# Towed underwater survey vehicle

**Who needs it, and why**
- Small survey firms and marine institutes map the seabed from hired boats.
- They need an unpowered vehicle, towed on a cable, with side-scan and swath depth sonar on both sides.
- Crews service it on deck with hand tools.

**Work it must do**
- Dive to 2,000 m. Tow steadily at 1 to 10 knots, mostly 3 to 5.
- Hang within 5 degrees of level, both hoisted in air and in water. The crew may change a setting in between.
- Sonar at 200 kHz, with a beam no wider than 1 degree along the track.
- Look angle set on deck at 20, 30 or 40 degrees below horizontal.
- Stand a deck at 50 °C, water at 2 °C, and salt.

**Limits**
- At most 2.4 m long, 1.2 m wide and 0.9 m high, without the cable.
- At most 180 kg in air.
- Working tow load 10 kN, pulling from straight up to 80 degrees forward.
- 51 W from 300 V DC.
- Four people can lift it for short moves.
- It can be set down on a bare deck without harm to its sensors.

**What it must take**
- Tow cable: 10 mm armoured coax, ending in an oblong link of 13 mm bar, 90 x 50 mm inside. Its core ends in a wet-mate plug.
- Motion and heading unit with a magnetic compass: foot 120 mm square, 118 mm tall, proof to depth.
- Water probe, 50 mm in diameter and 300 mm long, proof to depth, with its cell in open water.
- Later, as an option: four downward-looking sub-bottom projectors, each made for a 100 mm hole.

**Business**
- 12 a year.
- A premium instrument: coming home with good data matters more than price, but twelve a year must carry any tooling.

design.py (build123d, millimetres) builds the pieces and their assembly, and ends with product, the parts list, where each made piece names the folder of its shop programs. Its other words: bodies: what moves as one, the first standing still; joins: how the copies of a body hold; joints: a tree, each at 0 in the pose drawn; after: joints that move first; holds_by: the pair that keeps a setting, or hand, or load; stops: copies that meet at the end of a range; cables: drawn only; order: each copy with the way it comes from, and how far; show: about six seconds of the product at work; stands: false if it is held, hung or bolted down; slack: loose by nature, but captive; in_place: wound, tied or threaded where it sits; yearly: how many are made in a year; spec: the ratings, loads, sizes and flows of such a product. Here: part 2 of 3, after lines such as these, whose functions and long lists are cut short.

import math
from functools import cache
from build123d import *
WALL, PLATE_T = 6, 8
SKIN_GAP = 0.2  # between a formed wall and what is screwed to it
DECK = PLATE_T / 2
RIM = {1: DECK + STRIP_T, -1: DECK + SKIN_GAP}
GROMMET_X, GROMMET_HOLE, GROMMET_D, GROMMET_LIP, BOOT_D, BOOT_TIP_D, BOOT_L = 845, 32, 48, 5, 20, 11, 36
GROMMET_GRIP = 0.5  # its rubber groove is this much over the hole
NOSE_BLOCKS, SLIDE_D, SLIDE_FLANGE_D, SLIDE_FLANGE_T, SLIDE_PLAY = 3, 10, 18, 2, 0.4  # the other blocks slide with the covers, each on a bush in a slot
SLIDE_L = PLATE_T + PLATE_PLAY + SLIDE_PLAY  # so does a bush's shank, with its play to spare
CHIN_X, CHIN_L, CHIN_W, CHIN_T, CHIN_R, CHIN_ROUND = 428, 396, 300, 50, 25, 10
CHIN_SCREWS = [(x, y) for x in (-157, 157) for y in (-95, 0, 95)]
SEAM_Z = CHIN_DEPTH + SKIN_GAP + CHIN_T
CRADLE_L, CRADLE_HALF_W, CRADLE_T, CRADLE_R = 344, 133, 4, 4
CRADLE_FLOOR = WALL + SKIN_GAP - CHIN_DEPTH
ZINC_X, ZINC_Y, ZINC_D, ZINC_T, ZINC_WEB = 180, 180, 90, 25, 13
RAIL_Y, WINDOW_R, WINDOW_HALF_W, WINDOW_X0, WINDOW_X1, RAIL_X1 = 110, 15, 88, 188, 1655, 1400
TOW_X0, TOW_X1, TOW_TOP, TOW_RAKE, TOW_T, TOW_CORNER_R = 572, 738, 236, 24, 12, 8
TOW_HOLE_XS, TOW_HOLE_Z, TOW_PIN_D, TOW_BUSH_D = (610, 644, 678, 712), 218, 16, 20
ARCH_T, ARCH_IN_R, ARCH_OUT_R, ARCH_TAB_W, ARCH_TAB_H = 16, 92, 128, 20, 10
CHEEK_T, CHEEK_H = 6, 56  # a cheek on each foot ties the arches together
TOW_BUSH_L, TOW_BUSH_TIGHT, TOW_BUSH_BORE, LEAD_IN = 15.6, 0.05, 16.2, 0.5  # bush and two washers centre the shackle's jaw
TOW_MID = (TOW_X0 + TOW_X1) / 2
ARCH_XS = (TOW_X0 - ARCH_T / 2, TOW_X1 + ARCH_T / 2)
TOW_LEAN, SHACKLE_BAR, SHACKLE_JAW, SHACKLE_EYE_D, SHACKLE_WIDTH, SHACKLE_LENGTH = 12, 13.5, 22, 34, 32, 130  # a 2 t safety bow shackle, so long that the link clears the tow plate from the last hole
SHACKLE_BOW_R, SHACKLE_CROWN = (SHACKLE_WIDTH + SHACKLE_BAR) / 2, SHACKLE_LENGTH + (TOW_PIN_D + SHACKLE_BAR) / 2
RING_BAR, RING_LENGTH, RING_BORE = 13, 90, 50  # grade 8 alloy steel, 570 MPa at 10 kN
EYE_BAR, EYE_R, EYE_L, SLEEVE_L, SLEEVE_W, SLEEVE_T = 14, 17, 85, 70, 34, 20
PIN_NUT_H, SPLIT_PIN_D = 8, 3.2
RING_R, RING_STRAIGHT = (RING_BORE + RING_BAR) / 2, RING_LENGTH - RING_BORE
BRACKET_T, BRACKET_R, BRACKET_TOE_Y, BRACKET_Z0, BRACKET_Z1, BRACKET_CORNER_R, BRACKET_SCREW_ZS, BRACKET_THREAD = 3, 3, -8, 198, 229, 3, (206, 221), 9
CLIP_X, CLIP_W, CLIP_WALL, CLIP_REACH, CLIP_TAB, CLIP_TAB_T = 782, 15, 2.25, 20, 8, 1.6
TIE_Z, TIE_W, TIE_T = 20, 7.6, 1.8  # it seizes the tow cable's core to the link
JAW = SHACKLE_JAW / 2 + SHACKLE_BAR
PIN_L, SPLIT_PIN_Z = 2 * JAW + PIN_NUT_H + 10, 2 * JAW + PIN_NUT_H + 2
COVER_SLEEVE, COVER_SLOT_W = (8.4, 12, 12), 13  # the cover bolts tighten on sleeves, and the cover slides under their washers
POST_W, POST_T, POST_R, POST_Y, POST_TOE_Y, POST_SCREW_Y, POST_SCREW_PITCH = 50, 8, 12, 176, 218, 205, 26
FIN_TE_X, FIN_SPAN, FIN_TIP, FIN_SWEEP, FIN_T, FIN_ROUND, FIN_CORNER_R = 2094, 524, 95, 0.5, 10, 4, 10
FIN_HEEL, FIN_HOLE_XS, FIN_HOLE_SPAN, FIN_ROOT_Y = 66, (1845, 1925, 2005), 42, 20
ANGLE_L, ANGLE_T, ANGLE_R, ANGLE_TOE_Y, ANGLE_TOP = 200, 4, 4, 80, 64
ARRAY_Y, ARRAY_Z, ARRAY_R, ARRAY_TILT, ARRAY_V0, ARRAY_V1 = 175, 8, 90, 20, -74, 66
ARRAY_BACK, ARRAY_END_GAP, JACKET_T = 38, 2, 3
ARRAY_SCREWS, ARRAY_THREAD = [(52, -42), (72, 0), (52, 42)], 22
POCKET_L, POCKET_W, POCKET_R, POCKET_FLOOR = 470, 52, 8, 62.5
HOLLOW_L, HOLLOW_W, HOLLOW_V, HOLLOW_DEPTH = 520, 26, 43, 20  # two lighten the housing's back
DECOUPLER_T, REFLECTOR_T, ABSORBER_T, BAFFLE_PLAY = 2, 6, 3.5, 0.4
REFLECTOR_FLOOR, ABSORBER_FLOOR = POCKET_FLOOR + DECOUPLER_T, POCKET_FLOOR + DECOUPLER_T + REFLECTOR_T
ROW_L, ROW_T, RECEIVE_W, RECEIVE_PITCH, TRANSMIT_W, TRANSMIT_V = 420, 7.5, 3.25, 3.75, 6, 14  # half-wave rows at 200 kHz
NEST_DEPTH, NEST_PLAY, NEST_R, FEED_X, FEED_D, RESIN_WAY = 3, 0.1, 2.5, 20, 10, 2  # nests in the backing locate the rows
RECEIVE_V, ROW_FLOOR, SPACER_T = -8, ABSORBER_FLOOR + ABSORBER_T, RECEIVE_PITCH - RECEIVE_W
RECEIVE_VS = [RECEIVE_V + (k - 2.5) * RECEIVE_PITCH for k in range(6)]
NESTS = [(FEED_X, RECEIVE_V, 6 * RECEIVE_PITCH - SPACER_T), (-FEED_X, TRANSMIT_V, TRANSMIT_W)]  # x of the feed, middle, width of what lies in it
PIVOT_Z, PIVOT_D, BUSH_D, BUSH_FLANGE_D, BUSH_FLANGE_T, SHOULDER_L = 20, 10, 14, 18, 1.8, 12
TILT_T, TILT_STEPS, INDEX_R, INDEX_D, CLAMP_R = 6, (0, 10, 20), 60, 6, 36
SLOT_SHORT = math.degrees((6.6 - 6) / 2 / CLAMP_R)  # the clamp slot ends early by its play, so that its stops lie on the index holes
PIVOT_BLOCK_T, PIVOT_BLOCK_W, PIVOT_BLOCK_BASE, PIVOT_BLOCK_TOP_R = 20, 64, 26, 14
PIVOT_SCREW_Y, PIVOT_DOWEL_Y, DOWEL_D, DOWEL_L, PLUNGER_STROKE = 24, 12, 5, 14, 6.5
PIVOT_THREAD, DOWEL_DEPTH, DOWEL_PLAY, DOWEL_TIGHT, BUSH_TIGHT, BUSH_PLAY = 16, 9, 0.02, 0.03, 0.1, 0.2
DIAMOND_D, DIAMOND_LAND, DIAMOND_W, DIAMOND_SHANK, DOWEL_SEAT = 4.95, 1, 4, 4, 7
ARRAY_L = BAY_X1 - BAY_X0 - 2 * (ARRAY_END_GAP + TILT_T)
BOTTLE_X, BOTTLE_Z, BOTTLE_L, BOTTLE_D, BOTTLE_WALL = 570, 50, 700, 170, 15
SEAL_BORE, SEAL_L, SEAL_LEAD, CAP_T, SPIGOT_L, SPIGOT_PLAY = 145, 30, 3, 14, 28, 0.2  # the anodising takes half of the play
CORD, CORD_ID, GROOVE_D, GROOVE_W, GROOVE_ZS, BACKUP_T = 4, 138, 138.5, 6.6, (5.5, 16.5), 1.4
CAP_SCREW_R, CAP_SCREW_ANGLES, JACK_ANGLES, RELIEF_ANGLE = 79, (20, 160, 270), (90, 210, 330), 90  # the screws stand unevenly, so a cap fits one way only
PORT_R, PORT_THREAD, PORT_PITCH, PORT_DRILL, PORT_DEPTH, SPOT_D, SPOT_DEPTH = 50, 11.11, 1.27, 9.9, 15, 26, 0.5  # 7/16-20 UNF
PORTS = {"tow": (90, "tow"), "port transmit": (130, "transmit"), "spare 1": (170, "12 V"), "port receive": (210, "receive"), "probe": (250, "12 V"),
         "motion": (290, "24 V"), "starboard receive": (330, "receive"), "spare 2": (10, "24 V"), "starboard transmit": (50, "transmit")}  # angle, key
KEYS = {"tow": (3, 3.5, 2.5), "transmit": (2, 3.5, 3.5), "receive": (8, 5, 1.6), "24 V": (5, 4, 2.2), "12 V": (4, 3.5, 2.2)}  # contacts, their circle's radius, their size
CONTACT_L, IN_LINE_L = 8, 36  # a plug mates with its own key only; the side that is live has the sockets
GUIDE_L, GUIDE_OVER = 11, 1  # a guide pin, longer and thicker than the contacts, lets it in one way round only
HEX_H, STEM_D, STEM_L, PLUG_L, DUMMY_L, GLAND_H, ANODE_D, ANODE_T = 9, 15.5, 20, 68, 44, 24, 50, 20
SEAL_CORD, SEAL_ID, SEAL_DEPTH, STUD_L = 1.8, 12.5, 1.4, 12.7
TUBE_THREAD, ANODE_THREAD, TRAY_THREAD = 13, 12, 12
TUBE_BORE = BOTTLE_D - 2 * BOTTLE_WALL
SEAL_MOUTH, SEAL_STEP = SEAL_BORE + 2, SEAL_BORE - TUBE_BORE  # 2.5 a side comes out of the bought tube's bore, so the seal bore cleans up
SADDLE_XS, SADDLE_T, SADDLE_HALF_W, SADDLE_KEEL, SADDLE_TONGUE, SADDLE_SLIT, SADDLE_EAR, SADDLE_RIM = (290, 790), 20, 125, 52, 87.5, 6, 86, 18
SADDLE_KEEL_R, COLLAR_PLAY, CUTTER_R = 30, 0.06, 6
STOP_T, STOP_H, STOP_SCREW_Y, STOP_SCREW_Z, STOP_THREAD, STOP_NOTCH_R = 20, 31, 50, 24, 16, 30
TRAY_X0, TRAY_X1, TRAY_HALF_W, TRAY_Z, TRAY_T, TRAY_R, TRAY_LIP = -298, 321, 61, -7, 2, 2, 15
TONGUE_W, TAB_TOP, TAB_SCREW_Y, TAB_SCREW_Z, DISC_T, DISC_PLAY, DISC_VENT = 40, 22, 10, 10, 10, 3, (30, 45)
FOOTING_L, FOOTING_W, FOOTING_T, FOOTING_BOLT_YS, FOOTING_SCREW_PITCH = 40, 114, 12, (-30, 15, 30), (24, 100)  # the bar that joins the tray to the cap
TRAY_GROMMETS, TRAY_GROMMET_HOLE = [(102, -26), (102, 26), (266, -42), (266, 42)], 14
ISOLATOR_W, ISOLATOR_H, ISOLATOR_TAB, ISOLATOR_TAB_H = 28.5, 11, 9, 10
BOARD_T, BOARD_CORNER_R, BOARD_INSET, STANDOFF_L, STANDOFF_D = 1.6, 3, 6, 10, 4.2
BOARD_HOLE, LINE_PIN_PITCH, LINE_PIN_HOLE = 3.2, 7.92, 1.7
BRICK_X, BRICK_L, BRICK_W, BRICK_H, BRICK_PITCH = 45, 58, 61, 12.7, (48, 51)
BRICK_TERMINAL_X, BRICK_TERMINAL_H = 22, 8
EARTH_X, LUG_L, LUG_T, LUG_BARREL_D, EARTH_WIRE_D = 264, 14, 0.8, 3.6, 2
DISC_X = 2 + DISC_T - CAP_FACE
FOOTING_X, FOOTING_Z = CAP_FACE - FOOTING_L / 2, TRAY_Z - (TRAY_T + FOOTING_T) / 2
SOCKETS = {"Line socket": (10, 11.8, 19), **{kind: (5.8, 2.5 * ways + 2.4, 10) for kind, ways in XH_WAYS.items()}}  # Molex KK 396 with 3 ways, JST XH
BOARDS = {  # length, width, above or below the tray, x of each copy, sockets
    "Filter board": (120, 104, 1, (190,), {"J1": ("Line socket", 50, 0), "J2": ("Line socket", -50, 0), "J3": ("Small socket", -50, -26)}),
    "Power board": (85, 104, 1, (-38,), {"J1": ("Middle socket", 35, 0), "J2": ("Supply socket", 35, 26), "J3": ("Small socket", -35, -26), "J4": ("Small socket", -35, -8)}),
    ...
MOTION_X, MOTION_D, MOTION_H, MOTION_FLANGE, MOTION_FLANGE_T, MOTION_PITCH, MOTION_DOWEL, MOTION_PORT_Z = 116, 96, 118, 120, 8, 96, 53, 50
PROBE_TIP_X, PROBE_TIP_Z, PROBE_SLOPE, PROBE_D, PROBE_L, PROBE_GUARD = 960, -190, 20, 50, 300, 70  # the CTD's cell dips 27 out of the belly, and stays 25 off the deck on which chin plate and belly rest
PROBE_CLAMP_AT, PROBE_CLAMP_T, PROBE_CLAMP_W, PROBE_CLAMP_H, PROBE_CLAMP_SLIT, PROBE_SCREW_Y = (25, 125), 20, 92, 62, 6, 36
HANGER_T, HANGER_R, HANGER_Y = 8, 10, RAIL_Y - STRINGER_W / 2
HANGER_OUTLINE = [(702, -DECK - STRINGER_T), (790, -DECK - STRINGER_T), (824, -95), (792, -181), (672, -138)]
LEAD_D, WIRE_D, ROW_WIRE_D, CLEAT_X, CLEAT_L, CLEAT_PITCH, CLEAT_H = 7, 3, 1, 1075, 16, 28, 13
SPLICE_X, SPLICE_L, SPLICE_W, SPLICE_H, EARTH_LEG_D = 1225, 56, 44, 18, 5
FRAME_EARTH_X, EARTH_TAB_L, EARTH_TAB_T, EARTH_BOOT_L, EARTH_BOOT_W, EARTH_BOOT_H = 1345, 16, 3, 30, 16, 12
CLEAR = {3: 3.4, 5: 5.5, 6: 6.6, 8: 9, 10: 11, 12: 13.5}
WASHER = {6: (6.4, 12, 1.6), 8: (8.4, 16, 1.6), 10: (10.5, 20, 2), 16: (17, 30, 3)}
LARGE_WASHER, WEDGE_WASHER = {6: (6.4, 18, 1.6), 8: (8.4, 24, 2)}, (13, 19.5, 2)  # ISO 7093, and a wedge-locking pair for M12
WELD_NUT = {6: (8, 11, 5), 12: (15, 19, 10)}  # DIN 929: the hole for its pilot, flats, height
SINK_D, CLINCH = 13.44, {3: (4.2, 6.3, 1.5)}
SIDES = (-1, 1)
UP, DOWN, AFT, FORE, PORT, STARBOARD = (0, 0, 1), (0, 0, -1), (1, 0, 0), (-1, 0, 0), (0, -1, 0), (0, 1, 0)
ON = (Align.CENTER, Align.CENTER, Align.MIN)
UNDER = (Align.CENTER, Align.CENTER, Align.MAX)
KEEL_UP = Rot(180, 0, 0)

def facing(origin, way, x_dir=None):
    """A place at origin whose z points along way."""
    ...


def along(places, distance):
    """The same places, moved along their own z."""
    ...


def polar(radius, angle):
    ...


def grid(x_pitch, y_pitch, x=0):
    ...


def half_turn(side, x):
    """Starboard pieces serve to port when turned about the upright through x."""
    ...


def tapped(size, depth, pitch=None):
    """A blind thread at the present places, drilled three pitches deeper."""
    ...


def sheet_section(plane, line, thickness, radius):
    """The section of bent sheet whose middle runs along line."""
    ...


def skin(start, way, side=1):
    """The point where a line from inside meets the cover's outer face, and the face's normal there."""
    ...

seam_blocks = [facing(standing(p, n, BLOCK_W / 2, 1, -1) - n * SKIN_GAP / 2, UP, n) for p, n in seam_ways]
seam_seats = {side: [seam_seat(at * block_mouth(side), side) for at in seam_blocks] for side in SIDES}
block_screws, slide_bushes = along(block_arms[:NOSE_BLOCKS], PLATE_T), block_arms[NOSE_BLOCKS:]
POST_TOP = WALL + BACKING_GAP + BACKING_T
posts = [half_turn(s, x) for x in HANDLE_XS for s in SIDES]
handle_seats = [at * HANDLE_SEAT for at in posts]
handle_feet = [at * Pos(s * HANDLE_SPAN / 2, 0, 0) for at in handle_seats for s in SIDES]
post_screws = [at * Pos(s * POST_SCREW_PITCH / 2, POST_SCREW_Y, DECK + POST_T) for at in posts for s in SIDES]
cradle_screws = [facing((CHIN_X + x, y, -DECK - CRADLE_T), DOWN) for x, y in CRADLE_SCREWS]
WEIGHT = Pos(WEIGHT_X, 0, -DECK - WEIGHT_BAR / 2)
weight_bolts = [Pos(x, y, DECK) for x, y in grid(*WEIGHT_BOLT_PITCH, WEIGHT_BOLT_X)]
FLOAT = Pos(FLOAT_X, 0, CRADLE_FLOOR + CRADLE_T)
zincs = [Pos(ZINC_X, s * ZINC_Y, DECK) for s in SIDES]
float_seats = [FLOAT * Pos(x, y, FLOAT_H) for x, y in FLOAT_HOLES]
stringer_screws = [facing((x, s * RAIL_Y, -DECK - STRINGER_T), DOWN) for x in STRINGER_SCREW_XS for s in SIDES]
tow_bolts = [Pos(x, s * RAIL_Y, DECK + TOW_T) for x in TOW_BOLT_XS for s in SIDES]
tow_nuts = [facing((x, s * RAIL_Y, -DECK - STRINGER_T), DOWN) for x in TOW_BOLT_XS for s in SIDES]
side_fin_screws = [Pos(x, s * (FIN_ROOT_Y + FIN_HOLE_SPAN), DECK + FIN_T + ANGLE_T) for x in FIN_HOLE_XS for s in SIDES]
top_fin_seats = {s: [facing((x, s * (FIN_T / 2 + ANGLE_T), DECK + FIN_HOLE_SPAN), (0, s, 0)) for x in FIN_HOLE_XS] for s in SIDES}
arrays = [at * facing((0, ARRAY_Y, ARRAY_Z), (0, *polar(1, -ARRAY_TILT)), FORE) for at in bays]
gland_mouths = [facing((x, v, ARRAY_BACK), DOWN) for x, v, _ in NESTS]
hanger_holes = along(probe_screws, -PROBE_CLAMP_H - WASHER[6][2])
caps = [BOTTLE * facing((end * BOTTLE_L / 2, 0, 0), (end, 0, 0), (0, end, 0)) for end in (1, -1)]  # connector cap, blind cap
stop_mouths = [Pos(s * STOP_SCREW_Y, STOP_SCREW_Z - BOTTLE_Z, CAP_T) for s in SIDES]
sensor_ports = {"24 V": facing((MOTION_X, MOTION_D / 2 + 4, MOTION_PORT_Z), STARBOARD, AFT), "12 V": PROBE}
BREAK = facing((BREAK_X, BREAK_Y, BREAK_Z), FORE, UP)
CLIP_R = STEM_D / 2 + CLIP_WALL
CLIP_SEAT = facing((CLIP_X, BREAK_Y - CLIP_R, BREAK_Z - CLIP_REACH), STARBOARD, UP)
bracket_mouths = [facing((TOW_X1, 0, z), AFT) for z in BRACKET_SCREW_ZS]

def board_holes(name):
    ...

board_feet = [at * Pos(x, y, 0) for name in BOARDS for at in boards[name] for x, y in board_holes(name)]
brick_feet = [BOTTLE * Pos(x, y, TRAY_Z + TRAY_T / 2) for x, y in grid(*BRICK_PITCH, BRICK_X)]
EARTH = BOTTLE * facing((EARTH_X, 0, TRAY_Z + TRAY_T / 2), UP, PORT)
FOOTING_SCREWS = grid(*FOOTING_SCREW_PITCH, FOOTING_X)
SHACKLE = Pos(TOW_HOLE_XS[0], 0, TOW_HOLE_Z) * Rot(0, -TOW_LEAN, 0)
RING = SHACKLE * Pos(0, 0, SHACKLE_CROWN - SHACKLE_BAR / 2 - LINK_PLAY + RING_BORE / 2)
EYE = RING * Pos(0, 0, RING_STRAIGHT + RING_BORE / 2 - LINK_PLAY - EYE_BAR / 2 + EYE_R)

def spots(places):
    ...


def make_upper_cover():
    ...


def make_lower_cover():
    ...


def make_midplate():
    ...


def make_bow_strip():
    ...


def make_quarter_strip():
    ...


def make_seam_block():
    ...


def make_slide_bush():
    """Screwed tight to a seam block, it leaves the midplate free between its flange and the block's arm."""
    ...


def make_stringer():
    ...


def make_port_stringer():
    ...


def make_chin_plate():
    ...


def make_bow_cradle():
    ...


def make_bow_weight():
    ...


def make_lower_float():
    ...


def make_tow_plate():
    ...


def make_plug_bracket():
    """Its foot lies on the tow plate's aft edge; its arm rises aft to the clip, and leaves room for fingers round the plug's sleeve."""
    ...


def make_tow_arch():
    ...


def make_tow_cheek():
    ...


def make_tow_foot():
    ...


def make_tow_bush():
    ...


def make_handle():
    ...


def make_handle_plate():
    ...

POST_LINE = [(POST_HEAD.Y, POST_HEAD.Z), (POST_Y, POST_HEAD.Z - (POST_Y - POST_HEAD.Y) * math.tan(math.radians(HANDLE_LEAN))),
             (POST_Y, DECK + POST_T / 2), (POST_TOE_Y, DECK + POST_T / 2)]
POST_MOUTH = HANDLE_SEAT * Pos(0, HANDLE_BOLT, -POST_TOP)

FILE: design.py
def make_handle_post():
    section = sheet_section(Plane.YZ, POST_LINE, POST_T, POST_R)
    with BuildPart() as post:
        extrude(section, POST_W / 2, both=True)
        with Locations(POST_MOUTH):
            Hole(4, 2 * POST_T)
        with Locations(*((s * POST_SCREW_PITCH / 2, POST_SCREW_Y, DECK) for s in SIDES)):
            Hole(CLEAR[8] / 2, 2 * POST_T)
    return post.part


def make_fin():
    """x from the trailing edge, y from the root."""
    with BuildPart() as fin:
        with BuildSketch() as outline:
            Polygon((-FIN_TIP - FIN_SWEEP * FIN_SPAN, 0), (-FIN_HEEL, 0), (0, FIN_HEEL), (0, FIN_SPAN), (-FIN_TIP, FIN_SPAN), align=None)
            fillet(outline.vertices(), FIN_CORNER_R)
        extrude(amount=FIN_T / 2, both=True)
        fillet(fin.edges().filter_by(Plane.XY), FIN_ROUND)
        with Locations(*((x - FIN_TE_X, FIN_HOLE_SPAN) for x in FIN_HOLE_XS)):
            Hole(CLEAR[8] / 2)
    return fin.part


ANGLE_LINE = [(ANGLE_TOE_Y, DECK + FIN_T + ANGLE_T / 2), ((FIN_T + ANGLE_T) / 2, DECK + FIN_T + ANGLE_T / 2), ((FIN_T + ANGLE_T) / 2, ANGLE_TOP)]


def make_tail_angle():
    section = sheet_section(Plane.YZ, ANGLE_LINE, ANGLE_T, ANGLE_R)
    with BuildPart() as angle:
        extrude(section, ANGLE_L / 2, both=True)
        for x in FIN_HOLE_XS:
            with Locations((x - FIN_HOLE_XS[1], FIN_ROOT_Y + FIN_HOLE_SPAN, 0), facing((x - FIN_HOLE_XS[1], 0, DECK + FIN_HOLE_SPAN), PORT)):
                Hole(CLEAR[8] / 2)
    return angle.part


# ---------------------------------------------------------------- arrays and their tilt
array_mouths = [facing((end * ARRAY_L / 2, v, u), (end, 0, 0)) for end in SIDES for u, v in ARRAY_SCREWS]


def array_blank(radius):
    """x along the array, y across the beam, z along the beam."""
    with BuildPart() as blank:
        with BuildSketch(Plane.YZ):
            Circle(radius)
            with Locations((ARRAY_V0, ARRAY_BACK)):
                Rectangle(ARRAY_V1 - ARRAY_V0, ARRAY_R, align=Align.MIN, mode=Mode.INTERSECT)
        extrude(amount=ARRAY_L / 2, both=True)
    return blank.part


def make_array_housing():
    with BuildPart() as housing:
        add(array_blank(ARRAY_R - JACKET_T))
        with BuildSketch(Plane.XY.offset(POCKET_FLOOR)):
            RectangleRounded(POCKET_L, POCKET_W, POCKET_R)
        extrude(amount=ARRAY_R, mode=Mode.SUBTRACT)
        with BuildSketch(Plane.XY.offset(ARRAY_BACK)):
            with Locations(*((0, s * HOLLOW_V) for s in SIDES)):
                RectangleRounded(HOLLOW_L, HOLLOW_W, POCKET_R)
        extrude(amount=HOLLOW_DEPTH, mode=Mode.SUBTRACT)
        with Locations(*gland_mouths):
            CounterBoreHole(PORT_DRILL / 2, PORT_THREAD / 2, PORT_DEPTH)
        with Locations(*array_mouths):
            tapped(6, ARRAY_THREAD)
    return housing.part


def nests():
    with BuildSketch() as outlines:
        for _, v, width in NESTS:
            with Locations((0, v)):
                RectangleRounded(ROW_L + NEST_PLAY + 2 * NEST_R, width + NEST_PLAY, NEST_R)
    return outlines.sketch


def feeds(reach=RESIN_WAY):
    """The ways for the wires through the baffle; in the backing they reach out past the rows, so that resin runs in and air comes out."""
    with BuildSketch() as outlines:
        for x, v, width in NESTS:
            with Locations((x, v)):
                RectangleRounded(FEED_D, width + 2 * reach, NEST_R)
    return outlines.sketch


def baffle_layer(thickness):
    """It is bedded in the potting resin, which fills its play in the pocket."""
    feed_outlines = feeds(0)
    with BuildPart() as layer:
        with BuildSketch():
            RectangleRounded(POCKET_L - 2 * BAFFLE_PLAY, POCKET_W - 2 * BAFFLE_PLAY, POCKET_R)
            add(feed_outlines, mode=Mode.SUBTRACT)
        extrude(amount=thickness)
    return layer.part


def make_decoupler():
    return baffle_layer(DECOUPLER_T)


def make_reflector():
    return baffle_layer(REFLECTOR_T)


def make_absorber():
    """A rigid backing, which does not crush at depth, insulates the rows from the reflector. It fits the pocket, and the rows fit its two nests."""
    nest_outlines, feed_outlines = nests(), feeds()
    with BuildPart() as backing:
        with BuildSketch():
            RectangleRounded(POCKET_L - 2 * NEST_PLAY, POCKET_W - 2 * NEST_PLAY, POCKET_R)
            add(feed_outlines, mode=Mode.SUBTRACT)
        extrude(amount=ABSORBER_T + NEST_DEPTH)
        with BuildSketch(Plane.XY.offset(ABSORBER_T)):
            add(nest_outlines)
        extrude(amount=NEST_DEPTH, mode=Mode.SUBTRACT)
    return backing.part


def make_row(width):
    with BuildPart() as row:
        Box(ROW_L, width, ROW_T, align=ON)
    return row.part


def make_row_spacer():
    """Glued between two receive rows, it sets their pitch and keeps them apart."""
    with BuildPart() as strip:
        Box(ROW_L, ROW_T, SPACER_T)
    return strip.part


def make_potting():
    """Black polyurethane, poured under vacuum in a form: over the rows and the whole face, and down the feed holes to the glands."""
    ways = [(feeds(0), POCKET_FLOOR, ABSORBER_FLOOR), (feeds(), ABSORBER_FLOOR, ROW_FLOOR + NEST_DEPTH)]
    with BuildPart() as resin:
        with BuildSketch(Plane.XY.offset(ROW_FLOOR + NEST_DEPTH)):
            RectangleRounded(POCKET_L, POCKET_W, POCKET_R)
        extrude(amount=ARRAY_R)
        add(array_blank(ARRAY_R), mode=Mode.INTERSECT)
        add(array_blank(ARRAY_R) - array_blank(ARRAY_R - JACKET_T))
        for outlines, floor, top in ways:
            with BuildSketch(Plane.XY.offset(floor)):
                add(outlines)
            extrude(amount=top - floor)
        for x, v, width in NESTS:
            with Locations((x, v, POCKET_FLOOR)):
                Cylinder(PORT_DRILL / 2, POCKET_FLOOR - ARRAY_BACK - STUD_L, align=UNDER)
            with Locations((0, v, ROW_FLOOR)):
                Box(ROW_L, width, ROW_T, align=ON, mode=Mode.SUBTRACT)
    return resin.part


def on_array(u, v):
    """A point of the array's section, seen from the pivot."""
    point = Vector(u, v).rotate(Axis.Z, -ARRAY_TILT)
    return point.X, point.Y + ARRAY_Z - PIVOT_Z


TILT_OUTLINE = [on_array(38, -66), on_array(52, -66), on_array(82, -20), on_array(82, 15), on_array(60, 58), (10, 74), (-36, 66), (-18, -8)]


def make_tilt_plate(hand=1):
    """Left and right differ only in the face that is countersunk."""
    with BuildPart() as plate:
        with BuildSketch() as outline:
            Polygon(*TILT_OUTLINE, align=None)
            fillet(outline.vertices(), 8)
            SlotArc(Edge.make_circle(CLAMP_R, start_angle=90 + SLOT_SHORT, end_angle=90 + TILT_STEPS[-1] - SLOT_SHORT), CLEAR[6], mode=Mode.SUBTRACT)
        extrude(amount=TILT_T / 2, both=True)
        Hole(BUSH_D / 2)
        with Locations(*(polar(INDEX_R, 90 + step) for step in TILT_STEPS)):
            Hole(INDEX_D / 2)
        with Locations(*(facing((*on_array(u, v), hand * TILT_T / 2), (0, 0, hand)) for u, v in ARRAY_SCREWS)):
            CounterSinkHole(CLEAR[6] / 2, SINK_D / 2, counter_sink_angle=90)
    return plate.part


def make_left_tilt_plate():
    return make_tilt_plate(-1)


def make_right_tilt_plate():
    return make_tilt_plate(1)


def make_pivot_block():  # the origin lies on the pivot
    foot = DECK - PIVOT_Z
    with BuildPart() as block:
        with BuildSketch() as outline:
            with Locations((0, foot)):
                Rectangle(PIVOT_BLOCK_W, PIVOT_BLOCK_BASE, align=(Align.CENTER, Align.MIN))
            with Locations((0, INDEX_R / 2)):
                SlotCenterToCenter(INDEX_R, 2 * PIVOT_BLOCK_TOP_R, rotation=90)
            fillet(outline.vertices().filter_by_position(Axis.Y, 0, PIVOT_BLOCK_BASE), 7)
        extrude(amount=PIVOT_BLOCK_T / 2, both=True)
        for height, size in ((0, 8), (CLAMP_R, 6), (INDEX_R, 12)):  # pivot, clamp screw, plunger
            with Locations((0, height)):
                Hole(size / 2)
        with Locations(*(facing((s * PIVOT_SCREW_Y, foot, 0), PORT) for s in SIDES)):
            tapped(6, PIVOT_THREAD)
        with Locations(*(facing((s * PIVOT_DOWEL_Y, foot, 0), PORT) for s in SIDES)):
            Hole((DOWEL_D + DOWEL_PLAY) / 2, DOWEL_DEPTH)
    return block.part


def make_pivot_bush():
    with BuildPart() as bush:
        Cylinder(BUSH_FLANGE_D / 2, BUSH_FLANGE_T, align=ON)
        Cylinder((BUSH_D + BUSH_TIGHT) / 2, TILT_T - 0.2, align=UNDER)
        chamfer(bush.edges().sort_by(Axis.Z)[0], LEAD_IN)
        Hole((PIVOT_D + BUSH_PLAY) / 2)
    return bush.part


# ---------------------------------------------------------------- bottle
def make_bottle_tube():
    end = BOTTLE_L / 2
    mouth = [(TUBE_BORE / 2, end - SEAL_L - SEAL_STEP), (SEAL_BORE / 2, end - SEAL_L), (SEAL_BORE / 2, end - SEAL_LEAD), (SEAL_MOUTH / 2, end),
             (BOTTLE_D / 2 - LEAD_IN, end), (BOTTLE_D / 2, end - LEAD_IN)]
    with BuildPart() as tube:
        with BuildSketch(Plane.XZ):
            Polygon(*mouth, *((r, -z) for r, z in mouth[::-1]), align=None)
        revolve(axis=Axis.Z)
        with Locations(*(facing((*polar(CAP_SCREW_R, angle), s * end), (0, 0, s)) for s in SIDES for angle in CAP_SCREW_ANGLES)):
            tapped(5, TUBE_THREAD)
    return tube.part


PORT_ANGLES = [angle for angle, _ in PORTS.values()]
footing_mouths = [facing((y, FOOTING_Z, -SPIGOT_L), DOWN) for y in FOOTING_BOLT_YS]


def end_cap(port_angles, mouths, size, depth):
    """The flange stands on z = 0; the spigot below carries two O-rings, each with a backup ring."""
    with BuildPart() as cap:
        Cylinder(BOTTLE_D / 2, CAP_T, align=ON)
        Cylinder((SEAL_BORE - SPIGOT_PLAY) / 2, SPIGOT_L, align=UNDER)
        rims = cap.edges().filter_by(GeomType.CIRCLE).sort_by(Axis.Z)
        chamfer([rims[0], rims[-1]], 2 * LEAD_IN)
        with BuildSketch(Plane.XZ):
            with Locations(*((GROOVE_D / 2, -z - GROOVE_W) for z in GROOVE_ZS)):
                Rectangle(CORD, GROOVE_W, align=Align.MIN)
        revolve(axis=Axis.Z, mode=Mode.SUBTRACT)
        for angles, bore in ((CAP_SCREW_ANGLES, CLEAR[5]), (JACK_ANGLES, 5)):
            with Locations(*(polar(CAP_SCREW_R, angle) for angle in angles)):
                Hole(bore / 2)
        with Locations(*((*polar(PORT_R, angle), CAP_T) for angle in port_angles)):
            CounterBoreHole(PORT_DRILL / 2, PORT_THREAD / 2, PORT_DEPTH)
            Hole(SPOT_D / 2, SPOT_DEPTH)
        with Locations((0, 0, CAP_T)):
            tapped(6, ANODE_THREAD)
        with Locations(*mouths):
            tapped(size, depth)
    return cap.part


def make_connector_cap():
    return end_cap(PORT_ANGLES, footing_mouths, 5, TRAY_THREAD)


def make_blind_cap():
    return end_cap([RELIEF_ANGLE], stop_mouths, 6, STOP_THREAD)


def make_saddle():
    """A slit collar about the bottle's axis, which one of its two bolts draws shut; its tongue reaches through the midplate's window."""
    ear, sole = SADDLE_EAR - BOTTLE_Z - WASHER[8][2], DECK - BOTTLE_Z
    with BuildPart() as saddle:
        with BuildSketch() as outline:
            Circle(BOTTLE_D / 2 + SADDLE_RIM)
            split(bisect_by=Plane.ZX)
            Rectangle(2 * SADDLE_TONGUE, BOTTLE_Z + SADDLE_KEEL, align=(Align.CENTER, Align.MAX))
            fillet(outline.vertices().group_by(Axis.Y)[0], SADDLE_KEEL_R)
            with Locations((0, (ear + sole) / 2)):
                Rectangle(2 * SADDLE_HALF_W, ear - sole)
            fillet(outline.vertices().filter_by(lambda v: v.Y > 1 and abs(v.X) < RAIL_Y), CUTTER_R)
            with Locations(*((s * (SADDLE_TONGUE + CUTTER_R), sole) for s in SIDES)):  # relief for the window's edge
                Circle(CUTTER_R, mode=Mode.SUBTRACT)
            Circle((BOTTLE_D + COLLAR_PLAY) / 2, mode=Mode.SUBTRACT)
            Rectangle(BOTTLE_D, SADDLE_SLIT, align=(Align.MIN, Align.CENTER), mode=Mode.SUBTRACT)
        extrude(amount=SADDLE_T / 2, both=True)
        with Locations(*(facing((s * RAIL_Y, 0, 0), STARBOARD) for s in SIDES)):
            Hole(CLEAR[8] / 2)
    return saddle.part


def make_bottle_stop():
    """A bar across the blind cap, notched for its anode. The screws into the cap and those into the midplate touch nothing in common but the plastic."""
    with BuildPart() as stop:
        with BuildSketch() as outline:
            Rectangle(2 * SADDLE_HALF_W, STOP_H, align=(Align.CENTER, Align.MIN))
            with Locations((0, BOTTLE_Z - DECK)):
                Circle(STOP_NOTCH_R, mode=Mode.SUBTRACT)
            fillet(outline.vertices().group_by(Axis.Y)[-1], CUTTER_R)
        extrude(amount=STOP_T / 2, both=True)
        with Locations(*((s * STOP_SCREW_Y, STOP_SCREW_Z - DECK) for s in SIDES)):
            Hole(CLEAR[6] / 2)
        with Locations(*(facing((s * RAIL_Y, 0, 0), STARBOARD) for s in SIDES)):
            Hole(CLEAR[8] / 2)
    return stop.part


TRAY_LINE = [(-TRAY_HALF_W, TRAY_Z - TRAY_LIP), (-TRAY_HALF_W, TRAY_Z), (TRAY_HALF_W, TRAY_Z), (TRAY_HALF_W, TRAY_Z - TRAY_LIP)]
TONGUE_LINE = [(DISC_X + TRAY_T / 2, TAB_TOP), (DISC_X + TRAY_T / 2, TRAY_Z), (TRAY_X0, TRAY_Z)]
TRAY_HOLES = {STANDOFF_D: [(x - BOTTLE_X, y) for x, y in spots(board_feet + brick_feet + [EARTH])], TRAY_GROMMET_HOLE: TRAY_GROMMETS,
              CLEAR[5]: [*FOOTING_SCREWS, (FOOTING_X, 0)]}


def make_chassis():
    """A channel over its whole length, up to the cap; a tongue at its free end takes the disc."""
    tray, tongue = sheet_section(Plane.YZ.offset(TRAY_X0), TRAY_LINE, TRAY_T, TRAY_R), sheet_section(Plane.XZ, TONGUE_LINE, TRAY_T, TRAY_R)
    with BuildPart() as chassis:
        extrude(tray, TRAY_X1 - TRAY_X0, dir=AFT)
        extrude(tongue, TONGUE_W / 2, both=True)
        for size, places in TRAY_HOLES.items():
            with Locations(*places):
                Hole(size / 2)
        with Locations(*(facing((0, s * TAB_SCREW_Y, TAB_SCREW_Z), AFT) for s in SIDES)):
            Hole(CLEAR[5] / 2)
    return chassis.part


footing_threads = [Pos(x - FOOTING_X, y, FOOTING_T / 2) for x, y in TRAY_HOLES[CLEAR[5]]]
footing_holes = [facing((-FOOTING_L / 2, y, 0), FORE) for y in FOOTING_BOLT_YS]


def make_chassis_footing():
    """Bolted across the connector cap, it takes the tray's moment beside both lips."""
    with BuildPart() as bar:
        Box(FOOTING_L, FOOTING_W, FOOTING_T)
        with Locations(*footing_threads):
            Hole(2.5)
        with Locations(*footing_holes):
            Hole(CLEAR[5] / 2)
    return bar.part


def make_chassis_disc():
    """Steadies the chassis' free end in the tube."""
    with BuildPart() as disc:
        Cylinder((TUBE_BORE - DISC_PLAY) / 2, DISC_T, align=UNDER)
        with Locations(*((s * TAB_SCREW_Y, TAB_SCREW_Z) for s in SIDES)):
            Hole(2.5)
        with PolarLocations(DISC_VENT[1], 4, 90):
            Hole(DISC_VENT[0] / 2)
    return disc.part


def bare_board(name):
    with BuildPart() as board:
        with BuildSketch():
            RectangleRounded(*BOARDS[name][:2], BOARD_CORNER_R)
            with Locations(*board_holes(name)):
                Circle(BOARD_HOLE / 2, mode=Mode.SUBTRACT)
            for kind, x, y in BOARDS[name][4].values():
                if kind == "Line socket":
                    with Locations((x, y)), GridLocations(0, LINE_PIN_PITCH, 1, 2):
                        Circle(LINE_PIN_HOLE / 2, mode=Mode.SUBTRACT)
        extrude(amount=BOARD_T)
    return board.part


def make_filter_board():
    return bare_board("Filter board")


def make_power_board():
    return bare_board("Power board")


def make_transmit_board():
    return bare_board("Transmit board")


def make_receiver_board():
    return bare_board("Receiver board")


def make_processor_board():
    return bare_board("Processor board")


def make_probe_clamp():
    """A slit collar about the probe's axis."""
    with BuildPart() as clamp:
        with BuildSketch():
            Rectangle(PROBE_CLAMP_W, PROBE_CLAMP_H)
            Circle((PROBE_D + COLLAR_PLAY) / 2, mode=Mode.SUBTRACT)
            Rectangle(PROBE_CLAMP_W, PROBE_CLAMP_SLIT, align=(Align.MIN, Align.CENTER), mode=Mode.SUBTRACT)
        extrude(amount=PROBE_CLAMP_T / 2, both=True)
        with Locations(*(facing((s * PROBE_SCREW_Y, 0, 0), STARBOARD) for s in SIDES)):
            Hole(CLEAR[6] / 2)
    return clamp.part


def make_probe_hanger():
    """Welded under the starboard stringer, it holds the probe's clamps aslant."""
    with BuildPart() as hanger:
        with BuildSketch(Plane.XZ.offset(-HANGER_Y)) as outline:
            Polygon(*HANGER_OUTLINE[::-1], align=None)
            fillet(outline.vertices().sort_by(Axis.Y)[:3], HANGER_R)
        extrude(amount=HANGER_T, dir=STARBOARD)
        with Locations(*hanger_holes):
            Hole(3)
    return hanger.part


# ---------------------------------------------------------------- bought parts
def turned(*outline):
    """A round part from its half section (r, z)."""
    with BuildPart() as part:
        with BuildSketch(Plane.XZ):
            Polygon(*outline, align=None)
        revolve(axis=Axis.Z)
    return part.part


def with_hexagon(part, flats, z0, z1, mode=Mode.ADD, bore=0):
    with BuildPart() as whole:
        add(part)
        with BuildSketch(Plane.XY.offset(z0)):
            RegularPolygon(flats / 2, 6, major_radius=False)
            if bore:
                Circle(bore / 2, mode=Mode.SUBTRACT)
        extrude(amount=z1 - z0, mode=mode)
    return whole.part


def shank(size, length):
    return [(0, -length), (size / 2 - 0.6, -length), (size / 2, 0.6 - length)]


@cache
def cap_screw(size, length):
    head, key = {3: (5.5, 2.5), 5: (8.5, 4), 6: (10, 5), 8: (13, 6), 12: (18, 10)}[size]
    body = turned(*shank(size, length), (size / 2, 0), (head / 2, 0), (head / 2, 0.9 * size), (0.45 * head, size), (0, size))
    return with_hexagon(body, key, 0.45 * size, size, Mode.SUBTRACT)


def button_screw(size, length):
    head, high, key = 1.75 * size, 0.55 * size, {6: 4, 8: 5}[size]
    body = turned(*shank(size, length), (size / 2, 0), (head / 2, 0), (head / 2, 0.15 * high), (0.45 * head, 0.4 * high), (0.33 * head, 0.8 * high), (0.2 * head, high), (0, high))
    return with_hexagon(body, key, 0.4 * high, high, Mode.SUBTRACT)


def sunk_screw(length):
    return with_hexagon(turned(*shank(6, length), (3, 3 - SINK_D / 2), (SINK_D / 2, 0), (0, 0)), 4, -2.6, 0, Mode.SUBTRACT)


def hex_bolt(size, length):
    flats, high = {8: (13, 5.3), 10: (16, 6.4), 12: (18, 7.5)}[size]
    return with_hexagon(turned(*shank(size, length), (size / 2, 0), (0, 0)), flats, 0, high)


def ring(bore, diameter, high):
    return turned((bore / 2, 0), (diameter / 2, 0), (diameter / 2, high), (bore / 2, high))


def lock_nut(size):
    flats, high, total = {8: (13, 6.8, 9.2)}[size]
    return with_hexagon(turned((size / 2, high), (0.47 * flats, high), (0.4 * flats, total), (size / 2, total)), flats, 0, high, bore=size)

def weld_nut(size):
    """DIN 929; its pilot lies under z = 0."""
    hole, flats, high = WELD_NUT[size]
    return with_hexagon(turned((size / 2, -0.8), (hole / 2 - 0.1, -0.8), (hole / 2 - 0.1, 0), (size / 2, 0)), flats, 0, high, bore=size)


def clinch_nut(size):
    stem, body, high = CLINCH[size]
    return turned((size / 2, -0.9), (stem / 2, -0.9), (stem / 2, 0), (body / 2, 0), (body / 2, high), (size / 2, high))


def o_ring(bore, cord):
    with BuildPart() as seal:
        Torus((bore + cord) / 2, cord / 2)
    return seal.part


def grommet(bore, hole, diameter, wall, lip):
    """Its groove runs from z = 0 down to -wall; the barb below snaps through the hole."""
    barb = hole / 2 + 0.6 * lip
    return turned((bore / 2, -wall - lip), (hole / 2, -wall - lip), (barb, -wall), (hole / 2, -wall), (hole / 2, 0),
                  (diameter / 2, 0), (diameter / 2 - lip, lip), (bore / 2, lip))


def make_lead_grommet():
    """Its boot bends over with the lead."""
    body = grommet(LEAD_D + 1, GROMMET_HOLE + GROMMET_GRIP, GROMMET_D, WALL, GROMMET_LIP)
    with BuildPart() as booted:
        add(body)
        with Locations((0, 0, GROMMET_LIP)):
            Cylinder(GROMMET_HOLE / 2, WALL + 2 * GROMMET_LIP, align=UNDER)
        with Locations(BOOT):
            Cone(BOOT_D / 2, BOOT_TIP_D / 2, BOOT_L, align=ON)
            Hole(LEAD_D / 2 + 0.2)
    return booted.part


def make_plug_clip():
    """A rubber-lined P-clip; its tab lies on z = 0, round the screw."""
    with BuildPart() as clip:
        with BuildSketch(Plane.XZ):
            with Locations((CLIP_REACH, CLIP_R)):
                Circle(CLIP_R)
            with Locations((-CLIP_TAB, 0)):
                Rectangle(CLIP_REACH + CLIP_TAB, CLIP_TAB_T, align=Align.MIN)
            with Locations((CLIP_REACH, CLIP_R)):
                Circle(STEM_D / 2, mode=Mode.SUBTRACT)
        extrude(amount=CLIP_W / 2, both=True)
        Hole(CLEAR[5] / 2)
    return clip.part


def make_tail_tie():
    """Round the link's bar, at the origin, and the core beside it."""
    with BuildPart() as tie:
        with BuildSketch():
            for grow, mode in ((2 * TIE_T, Mode.ADD), (0, Mode.SUBTRACT)):
                with Locations((LEAD_D / 2, 0)):
                    SlotCenterToCenter(LEAD_D, RING_BAR + grow, mode=mode)
        extrude(amount=TIE_W / 2, both=True)
    return tie.part


def make_dowel():
    return turned((0, 0), (2, 0), (2.5, 0.5), (2.5, DOWEL_L - 0.5), (2, DOWEL_L), (0, DOWEL_L))


def make_diamond_pin():
    """Its round shank is pressed in up to the head, with the two lands square to the line to its dowel; the head is relieved along that line."""
    shank_r, head_r = DIAMOND_SHANK / 2, DIAMOND_D / 2
    body = turned((0, 0), (shank_r - LEAD_IN, 0), (shank_r, LEAD_IN), (shank_r, DOWEL_SEAT), (head_r, DOWEL_SEAT), (head_r, DOWEL_L - LEAD_IN), (head_r - LEAD_IN, DOWEL_L), (0, DOWEL_L))
    land_y = math.sqrt(head_r ** 2 - (DIAMOND_LAND / 2) ** 2)
    with BuildPart() as pin:
        add(body)
        with BuildSketch(Plane.XY.offset(DOWEL_SEAT)):
            Polygon((DIAMOND_W / 2, 0), (DIAMOND_LAND / 2, -land_y), (DOWEL_D, -land_y), (DOWEL_D, land_y), (DIAMOND_LAND / 2, land_y), align=None)
            mirror(about=Plane.YZ)
        extrude(amount=DOWEL_L, mode=Mode.SUBTRACT)
    return pin.part


def make_shoulder_screw():
    """ISO 7379; its shoulder stands on z = 0."""
    body = turned(*shank(8, 13), (4, 0), (PIVOT_D / 2 - 0.01, 0), (PIVOT_D / 2 - 0.01, SHOULDER_L), (8, SHOULDER_L), (8, SHOULDER_L + 7), (0, SHOULDER_L + 7))
    return with_hexagon(body, 5, SHOULDER_L + 3, SHOULDER_L + 7, Mode.SUBTRACT)


def make_plunger_body():
    return with_hexagon(turned((3.05, -19), (6, -19), (6, 0), (3.05, 0)), 14, 0, 6, bore=6.1)


def make_plunger_pin():
    tip = -PIVOT_BLOCK_T - TILT_T + 0.3
    return turned((0, tip), (2.2, tip), (2.97, tip + 1), (2.97, 6), (7, 6), (7, 15), (12, 18), (12, 22), (9, 24), (0, 24))


def port_fitting(top):
    """A 7/16-20 UNF stud under a hexagon, with the groove of its face seal."""
    with BuildPart() as fitting:
        add(with_hexagon(turned(*shank(PORT_THREAD, STUD_L), (PORT_THREAD / 2, HEX_H), *top), 19, 0, HEX_H))
        add(ring(SEAL_ID - 0.4, SEAL_ID + 2 * SEAL_CORD + 0.8, SEAL_DEPTH), mode=Mode.SUBTRACT)
    return fitting.part


def make_gland():
    """A penetrator: the lead is moulded into it."""
    return port_fitting([(8, HEX_H), (8, HEX_H + 5), (5, GLAND_H), (0, GLAND_H)])


def with_contacts(part, key, face, way, pins):
    """The pins or sockets of a key, on a face that looks along way; the guide takes the first place on their circle."""
    count, radius, size = KEYS[key]
    with BuildPart() as keyed:
        add(part)
        for k in range(count + 1):
            d, length = (size, CONTACT_L) if k else (size + GUIDE_OVER, GUIDE_L)
            with Locations((*polar(radius, 360 * k / (count + 1)), face + way * length * (0.5 if pins else -0.5))):
                Cylinder(d / 2, length, mode=Mode.ADD if pins else Mode.SUBTRACT)
    return keyed.part


def make_connector(key):
    return with_contacts(port_fitting([(STEM_D / 2, HEX_H), (STEM_D / 2, HEX_H + STEM_L), (0, HEX_H + STEM_L)]), key, HEX_H + STEM_L, 1, key == "tow")


def make_in_line_connector():
    """The tow lead's outer end; it passes the grommet's hole in the cover."""
    body = turned((0, -IN_LINE_L), (5, -IN_LINE_L), (STEM_D / 2, 12 - IN_LINE_L), (STEM_D / 2, STEM_L - 2), (0, STEM_L - 2))
    return with_contacts(body, "tow", STEM_L - 2, 1, True)


def make_relief_valve():
    return port_fitting([(8, HEX_H), (8, HEX_H + 8), (6, HEX_H + 10), (0, HEX_H + 10)])


def plug_body(length):
    """A wet-mate plug; its locking sleeve screws onto the connector's stem."""
    return turned((STEM_D / 2, 0), (11, 0), (11, 28), (STEM_D / 2, 30), (STEM_D / 2, length - 12), (5, length), (0, length), (0, STEM_L - 2), (STEM_D / 2, STEM_L - 2))


def make_plug(key):
    return with_contacts(plug_body(PLUG_L), key, STEM_L - 2, -1, key != "tow")


def disc_anode(diameter, high, web, screw):
    return turned((CLEAR[screw] / 2, 0), (diameter / 2, 0), (diameter / 2 - 4, high), (screw, high), (screw, web), (CLEAR[screw] / 2, web))


def sensor_stem(key):
    stem = with_hexagon(turned((0, -8), (STEM_D / 2, -8), (STEM_D / 2, HEX_H + STEM_L), (0, HEX_H + STEM_L)), 19, 0, HEX_H)
    return with_contacts(stem, key, HEX_H + STEM_L, 1, False)


def make_motion_unit():
    stem = sensor_stem("24 V")
    with BuildPart() as unit:
        with BuildSketch():
            RectangleRounded(MOTION_FLANGE, MOTION_FLANGE, 12)
        extrude(amount=MOTION_FLANGE_T)
        Cylinder(MOTION_D / 2, MOTION_H, align=ON)
        chamfer(unit.edges().sort_by(Axis.Z)[-1], 4)
        add(Pos(-MOTION_X, 0, -DECK) * sensor_ports["24 V"] * stem)
        with Locations(*grid(MOTION_PITCH, MOTION_PITCH)):
            Hole(CLEAR[6] / 2)
        with Locations((-MOTION_DOWEL, 0), (MOTION_DOWEL, 0)):
            Hole((DOWEL_D + DOWEL_PLAY) / 2, MOTION_FLANGE_T + 1)
    return unit.part


def make_probe():
    """The connector stands on z = 0; the sea runs through the guard at the far end."""
    stem = sensor_stem("12 V")
    with BuildPart() as probe:
        Cylinder(PROBE_D / 2, PROBE_L, align=UNDER)
        with Locations((0, 0, -PROBE_L)):
            Hole(PROBE_D / 2 - 4, PROBE_GUARD)
            Cylinder(6, PROBE_GUARD, align=ON)
        with BuildSketch(Plane.YZ):
            with Locations((0, 38 - PROBE_L)):
                SlotOverall(48, 24, rotation=90)
        extrude(amount=PROBE_D, both=True, mode=Mode.SUBTRACT)
        add(stem)
    return probe.part


def make_cleat():
    with BuildPart() as cleat:
        Box(CLEAT_L, CLEAT_PITCH + 2 * LEAD_D, CLEAT_H, align=ON)
        with BuildSketch(Plane.YZ):
            with Locations(*((s * CLEAT_PITCH / 2, 0) for s in SIDES)):
                SlotCenterToCenter(LEAD_D + 0.4, LEAD_D + 0.4, rotation=90)
        extrude(amount=CLEAT_L, both=True, mode=Mode.SUBTRACT)
        Hole(CLEAR[6] / 2)
    return cleat.part


def make_lead_splice():
    """Moulded round the tow lead and a sleeve for its screw; the earth's leg leaves it aft, beside the lead."""
    with BuildPart() as splice:
        with BuildSketch():
            RectangleRounded(SPLICE_L, SPLICE_W, 3)
        extrude(amount=SPLICE_H)
        chamfer(splice.edges().group_by(Axis.Z)[-1], 2)
        for side, size, depth in ((1, LEAD_D, SPLICE_L), (-1, EARTH_LEG_D, SPLICE_L / 4)):
            with Locations(facing((SPLICE_L / 2, side * CLEAT_PITCH / 2, EARTH_BOOT_H / 2), AFT)):
                Hole(size / 2, depth)
        Hole(CLEAR[6] / 2)
    return splice.part


def make_frame_earth_lug():
    with BuildPart() as lug:
        with BuildSketch():
            Circle(EARTH_BOOT_W / 2 - 1)
            Rectangle(EARTH_TAB_L, EARTH_BOOT_W - 2, align=(Align.MIN, Align.CENTER))
            Circle(CLEAR[6] / 2, mode=Mode.SUBTRACT)
        extrude(amount=EARTH_TAB_T)
        with BuildSketch(Plane.YZ.offset(EARTH_TAB_L)):
            RectangleRounded(EARTH_BOOT_W, EARTH_BOOT_H, 1, align=(Align.CENTER, Align.MIN))
        extrude(amount=EARTH_BOOT_L)
    return lug.part


def ring_terminal(size):
    with BuildPart() as lug:
        with BuildSketch():
            Circle(size)
            Rectangle(LUG_L, LUG_BARREL_D, align=(Align.MIN, Align.CENTER))
            Circle(CLEAR[size] / 2, mode=Mode.SUBTRACT)
        extrude(amount=LUG_T)
        with Locations(facing((LUG_L, 0, LUG_BARREL_D / 2 + LUG_T / 2), FORE)):
            Cylinder(LUG_BARREL_D / 2, LUG_L / 2, align=ON)
    return lug.part


def make_socket(kind):
    """A keyed header with its plug in place."""
    depth, width, high = SOCKETS[kind]
    with BuildPart() as socket:
        Box(depth, width, 0.7 * high, align=ON)
        Box(depth - 1.6, width - 1.6, high, align=ON)
        with Locations((depth / 2 - 0.8, 0, 0)):
            Box(1.6, width / 3, high, align=ON)
    return socket.part


def make_converter():
    with BuildPart() as brick:
        Box(BRICK_L, BRICK_W, BRICK_H, align=ON)
        with Locations(*((s * BRICK_TERMINAL_X, 0, BRICK_H) for s in SIDES)):
            Box(8, 24, BRICK_TERMINAL_H, align=ON)
        with Locations(*grid(*BRICK_PITCH)):
            Hole(CLEAR[3] / 2)
    return brick.part


def make_isolator():
    with BuildPart() as block:
        Box(ISOLATOR_W, ISOLATOR_W, ISOLATOR_H, align=ON)
        with Locations(*((0, s * ISOLATOR_TAB, ISOLATOR_H) for s in SIDES)):
            Box(7, 3, ISOLATOR_TAB_H, align=ON)
        Hole(CLEAR[5] / 2)
    return block.part


def make_modem():
    board, socket = bare_board("DSL modem"), make_socket("Wide socket")
    with BuildPart() as modem:
        add(board)
        with Locations((-6, 0, BOARD_T)):
            Box(46, 60, 7, align=ON)
        with Locations(*((x, y, BOARD_T) for _, x, y in BOARDS["DSL modem"][4].values())):
            add(socket)
    return modem.part


def loop(bar, radius, centre, ends):
    """Round bar bent about a centre in the YZ plane, with straight legs to the points (+-y, z)."""
    y, z = ends
    reach = math.hypot(y, z - centre)
    angle = math.degrees(math.atan2(z - centre, y) + math.copysign(math.acos(radius / reach), centre - z))
    side, high = polar(radius, angle)
    with BuildPart() as part:
        with BuildLine(Plane.YZ) as path:
            Line((y, z), (side, centre + high))
            ThreePointArc((side, centre + high), (0, centre + math.copysign(radius, centre - z)), (-side, centre + high))
            Line((-side, centre + high), (-y, z))
        with BuildSketch(Plane((0, y, z), z_dir=(0, side - y, centre + high - z))):
            Circle(bar / 2)
        sweep(path=path.line)
    return part.part


def make_shackle():
    eye_y = JAW - SHACKLE_BAR / 2
    bow = loop(SHACKLE_BAR - 0.2, SHACKLE_BOW_R, SHACKLE_CROWN - SHACKLE_BOW_R + 0.1, (eye_y, 0))
    with BuildPart() as shackle:
        with Locations(*(facing((0, s * eye_y, 0), STARBOARD) for s in SIDES)):
            Cylinder(SHACKLE_EYE_D / 2, SHACKLE_BAR)
        fillet(shackle.edges().filter_by(GeomType.CIRCLE), 2)
        add(bow)
        with Locations(facing((0, 0, 0), STARBOARD)):
            Hole(TOW_PIN_D / 2 + 0.1)
        with Locations(*(facing((0, s * JAW, 0), (0, s, 0)) for s in SIDES)):
            Cylinder(14.5, 10, align=ON, mode=Mode.SUBTRACT)
    return shackle.part


def make_shackle_bolt():
    with BuildPart() as bolt:
        add(with_hexagon(turned(*shank(TOW_PIN_D, PIN_L), (TOW_PIN_D / 2, 0), (0, 0)), 24, 0, 9))
        with Locations(facing((0, 0, -SPLIT_PIN_Z), AFT)):
            Hole(SPLIT_PIN_D / 2)
    return bolt.part


def make_shackle_nut():
    return with_hexagon(ring(TOW_PIN_D, 23, PIN_NUT_H), 24, 0, PIN_NUT_H, bore=TOW_PIN_D)


def make_split_pin():
    with BuildPart() as pin:
        Cylinder(SPLIT_PIN_D / 2, TOW_PIN_D + 4)
        with Locations((0, 0, TOW_PIN_D / 2 + 4)):
            Torus(2.6, 1.2, rotation=(90, 0, 0))
        with Locations(*(Pos(0, 0, -TOW_PIN_D / 2 - 1) * Rot(0, s * 110, 0) for s in SIDES)):  # its legs, spread
            Box(1.2, 2.6, 8, align=ON)
    return pin.part


def make_tow_ring():
    """An oblong master link, from the centre of its lower end."""
    with BuildPart() as link:
        with BuildLine(Plane.XZ) as path:
            Line((RING_R, 0), (RING_R, RING_STRAIGHT))
            CenterArc((0, RING_STRAIGHT), RING_R, 0, 180)
            Line((-RING_R, RING_STRAIGHT), (-RING_R, 0))
            CenterArc((0, 0), RING_R, 180, 180)
        with BuildSketch():
            with Locations((RING_R, 0)):
                Circle(RING_BAR / 2)
        sweep(path=path.line)
    return link.part


def make_cable_eye():
    """The armoured cable's end: round a thimble, and swaged in a sleeve."""
    eye = loop(EYE_BAR, EYE_R, 0, (EYE_BAR / 2 + 0.5, EYE_L + 5))
    with BuildPart() as end:
        with BuildSketch(Plane.XY.offset(EYE_L)):
            SlotOverall(SLEEVE_W, SLEEVE_T, rotation=90)
        extrude(amount=SLEEVE_L)
        chamfer(end.edges().group_by(Axis.Z)[-1], 4)
        add(eye)
    return end.part


# ---------------------------------------------------------------- assembly
HULL = Pos(0, 0, SEAM_Z)
ORIGIN, CHIN, ACROSS = Pos(), Pos(CHIN_X, 0, 0), facing((0, 0, 0), AFT, STARBOARD)
GROMMET = Pos(skin((GROMMET_X, 0, 0), UP)[0] - (0, 0, 0.6))
LEAD_BEND = BREAK * Pos(0, 0, -IN_LINE_L - 25)
BOOT = facing((0, 0, 0), LEAD_BEND.position - GROMMET.position)
TIE = RING * Pos(RING_R, 0, TIE_Z)
post_mouths = [at * POST_MOUTH for at in posts]
seats, cover_seats = along(seam_seats[1] + seam_seats[-1], SKIN_GAP), along(post_mouths, COVER_SLEEVE[2])
grooves = [at * Pos(0, 0, -z - GROOVE_W) for at in caps for z in GROOVE_ZS]
handle_screws = [at * facing((0, 0, -POST_TOP), DOWN) for at in handle_feet]
array_screws = along([at * mouth for at in arrays for mouth in array_mouths], TILT_T)


def placed(piece, *places):
    return [HULL * at * piece for at in places]


if __name__ == "__main__":
    washer, large_washer = ({size: ring(*sizes) for size, sizes in kind.items()} for kind in (WASHER, LARGE_WASHER))
    assembly = Compound(children=[
        *placed(make_midplate(), ORIGIN),  # Midplate
        *placed(make_upper_cover(), ORIGIN),  # Upper cover
        *placed(make_lower_cover(), KEEL_UP),  # Lower cover
        *placed(make_bow_strip(), Pos(0, 0, DECK)),  # Bow strip
        *placed(make_quarter_strip(), Pos(0, 0, RIM[1]) * Rot(180, 0, 0), Pos(0, 0, DECK)),  # Quarter strip
        *placed(make_seam_block(), *seam_blocks),  # Seam block
        *placed(cap_screw(6, 16), *block_screws),  # Block screw
        *placed(make_slide_bush(), *slide_bushes),  # Slide bush
        *placed(cap_screw(6, 20), *along(slide_bushes, SLIDE_L + SLIDE_FLANGE_T)),  # Slide screw
        *placed(large_washer[6], *seats),  # Seam washer
        *placed(button_screw(6, 20), *along(seats, LARGE_WASHER[6][2])),  # Seam screw
        *placed(make_stringer(), Pos(0, RAIL_Y, -DECK) * KEEL_UP),  # Stringer
        *placed(make_port_stringer(), Pos(0, -RAIL_Y, -DECK) * KEEL_UP),  # Port stringer
        *placed(cap_screw(8, 12), *stringer_screws),  # Stringer screw
        *placed(make_chin_plate(), Pos(CHIN_X, 0, -SEAM_Z)),  # Chin plate
        *placed(sunk_screw(65), *(facing((CHIN_X + x, y, -SEAM_Z), DOWN) for x, y in CHIN_SCREWS)),  # Chin screw
        *placed(make_bow_cradle(), CHIN),  # Bow cradle
        *placed(weld_nut(6), *(CHIN * Pos(x, y, CRADLE_FLOOR + CRADLE_T) for x, y in CHIN_SCREWS)),  # Chin nut
        *placed(cap_screw(8, 12), *cradle_screws),  # Cradle screw
        *placed(make_bow_weight(), WEIGHT),  # Bow weight
        *placed(washer[10], *weight_bolts),  # Weight washer
        *placed(hex_bolt(10, 25), *along(weight_bolts, WASHER[10][2])),  # Weight bolt
        *placed(disc_anode(ZINC_D, ZINC_T, ZINC_WEB, 8), *zincs),  # Frame anode
        *placed(cap_screw(8, 20), *along(zincs, ZINC_WEB)),  # Frame anode screw
        *placed(make_lower_float(), FLOAT),  # Lower float
        *placed(large_washer[8], *float_seats),  # Float washer
        *placed(cap_screw(8, 150), *along(float_seats, LARGE_WASHER[8][2])),  # Float screw
        *placed(make_tow_plate(), ORIGIN),  # Tow plate
        *placed(make_tow_arch(), *(Pos(x, 0, BOTTLE_Z) * ACROSS for x in ARCH_XS)),  # Tow arch
        *placed(make_tow_foot(), *(Pos(TOW_MID, s * RAIL_Y, DECK) for s in SIDES)),  # Tow foot
        *placed(make_tow_cheek(), *(facing((TOW_MID, s * (ARCH_OUT_R - CHEEK_T / 2), DECK + TOW_T + CHEEK_H / 2), PORT, AFT) for s in SIDES)),  # Tow cheek
        *placed(make_tow_bush(), *(facing((x, -TOW_BUSH_L / 2, TOW_HOLE_Z), STARBOARD) for x in TOW_HOLE_XS)),  # Tow bush
        *placed(ring(*WEDGE_WASHER), *tow_bolts),  # Tow washer
        *placed(cap_screw(12, 40), *along(tow_bolts, WEDGE_WASHER[2])),  # Tow bolt
        *placed(weld_nut(12), *tow_nuts),  # Tow nut
        *placed(make_shackle(), SHACKLE),  # Shackle
        *placed(washer[16], *(SHACKLE * facing((0, s * (SHACKLE_JAW / 2 - WASHER[16][2]), 0), (0, s, 0)) for s in SIDES)),  # Shackle washer
        *placed(make_shackle_bolt(), SHACKLE * facing((0, JAW, 0), STARBOARD, AFT)),  # Shackle bolt
        *placed(make_shackle_nut(), SHACKLE * facing((0, -JAW, 0), PORT, AFT)),  # Shackle nut
        *placed(make_split_pin(), SHACKLE * facing((0, JAW - SPLIT_PIN_Z, 0), AFT, UP)),  # Split pin
        *placed(make_tow_ring(), RING),  # Tow ring
        *placed(make_cable_eye(), EYE),  # Cable eye
        *placed(make_plug("tow"), BREAK),  # Cable plug
        *placed(make_in_line_connector(), BREAK),  # Lead connector
        *placed(make_plug_bracket(), ORIGIN),  # Plug bracket
        *placed(cap_screw(5, 10), *along(bracket_mouths, BRACKET_T)),  # Bracket screw
        *placed(make_plug_clip(), CLIP_SEAT),  # Plug clip
        *placed(cap_screw(5, 8), *along([CLIP_SEAT], CLIP_TAB_T)),  # Clip screw
        *placed(make_tail_tie(), TIE),  # Tail tie
        *placed(make_lead_grommet(), GROMMET),  # Lead grommet
        *placed(make_handle(), *along(handle_seats, LARGE_WASHER[8][2])),  # Handle
        *placed(large_washer[8], *handle_feet),  # Handle washer
        *placed(make_handle_plate(), *along(handle_seats, -POST_TOP)),  # Handle plate
        *placed(cap_screw(8, 25), *handle_screws),  # Handle screw
        *placed(make_handle_post(), *posts),  # Handle post
        *placed(cap_screw(8, 16), *post_screws),  # Post screw
        *placed(ring(*COVER_SLEEVE), *post_mouths),  # Cover sleeve
        *placed(large_washer[8], *cover_seats),  # Cover washer
        *placed(hex_bolt(8, 22), *along(cover_seats, LARGE_WASHER[8][2])),  # Cover bolt
        *placed(make_fin(), facing((FIN_TE_X, 0, DECK), PORT, AFT), *(facing((FIN_TE_X, s * FIN_ROOT_Y, DECK + FIN_T / 2), (0, 0, s), AFT) for s in SIDES)),  # Fin
        *placed(make_tail_angle(), *(half_turn(s, FIN_HOLE_XS[1]) for s in SIDES)),  # Tail angle
        *placed(cap_screw(8, 22), *side_fin_screws),  # Side fin screw
        *placed(cap_screw(8, 30), *top_fin_seats[-1]),  # Top fin screw
        *placed(lock_nut(8), *top_fin_seats[1]),  # Top fin nut
        *placed(make_array_housing(), *arrays),  # Array housing
        *placed(make_decoupler(), *along(arrays, POCKET_FLOOR)),  # Decoupler
        *placed(make_reflector(), *along(arrays, REFLECTOR_FLOOR)),  # Reflector
        *placed(make_absorber(), *along(arrays, ABSORBER_FLOOR)),  # Absorber
        *placed(make_row(RECEIVE_W), *(at * Pos(0, v, ROW_FLOOR) for at in arrays for v in RECEIVE_VS)),  # Receive row
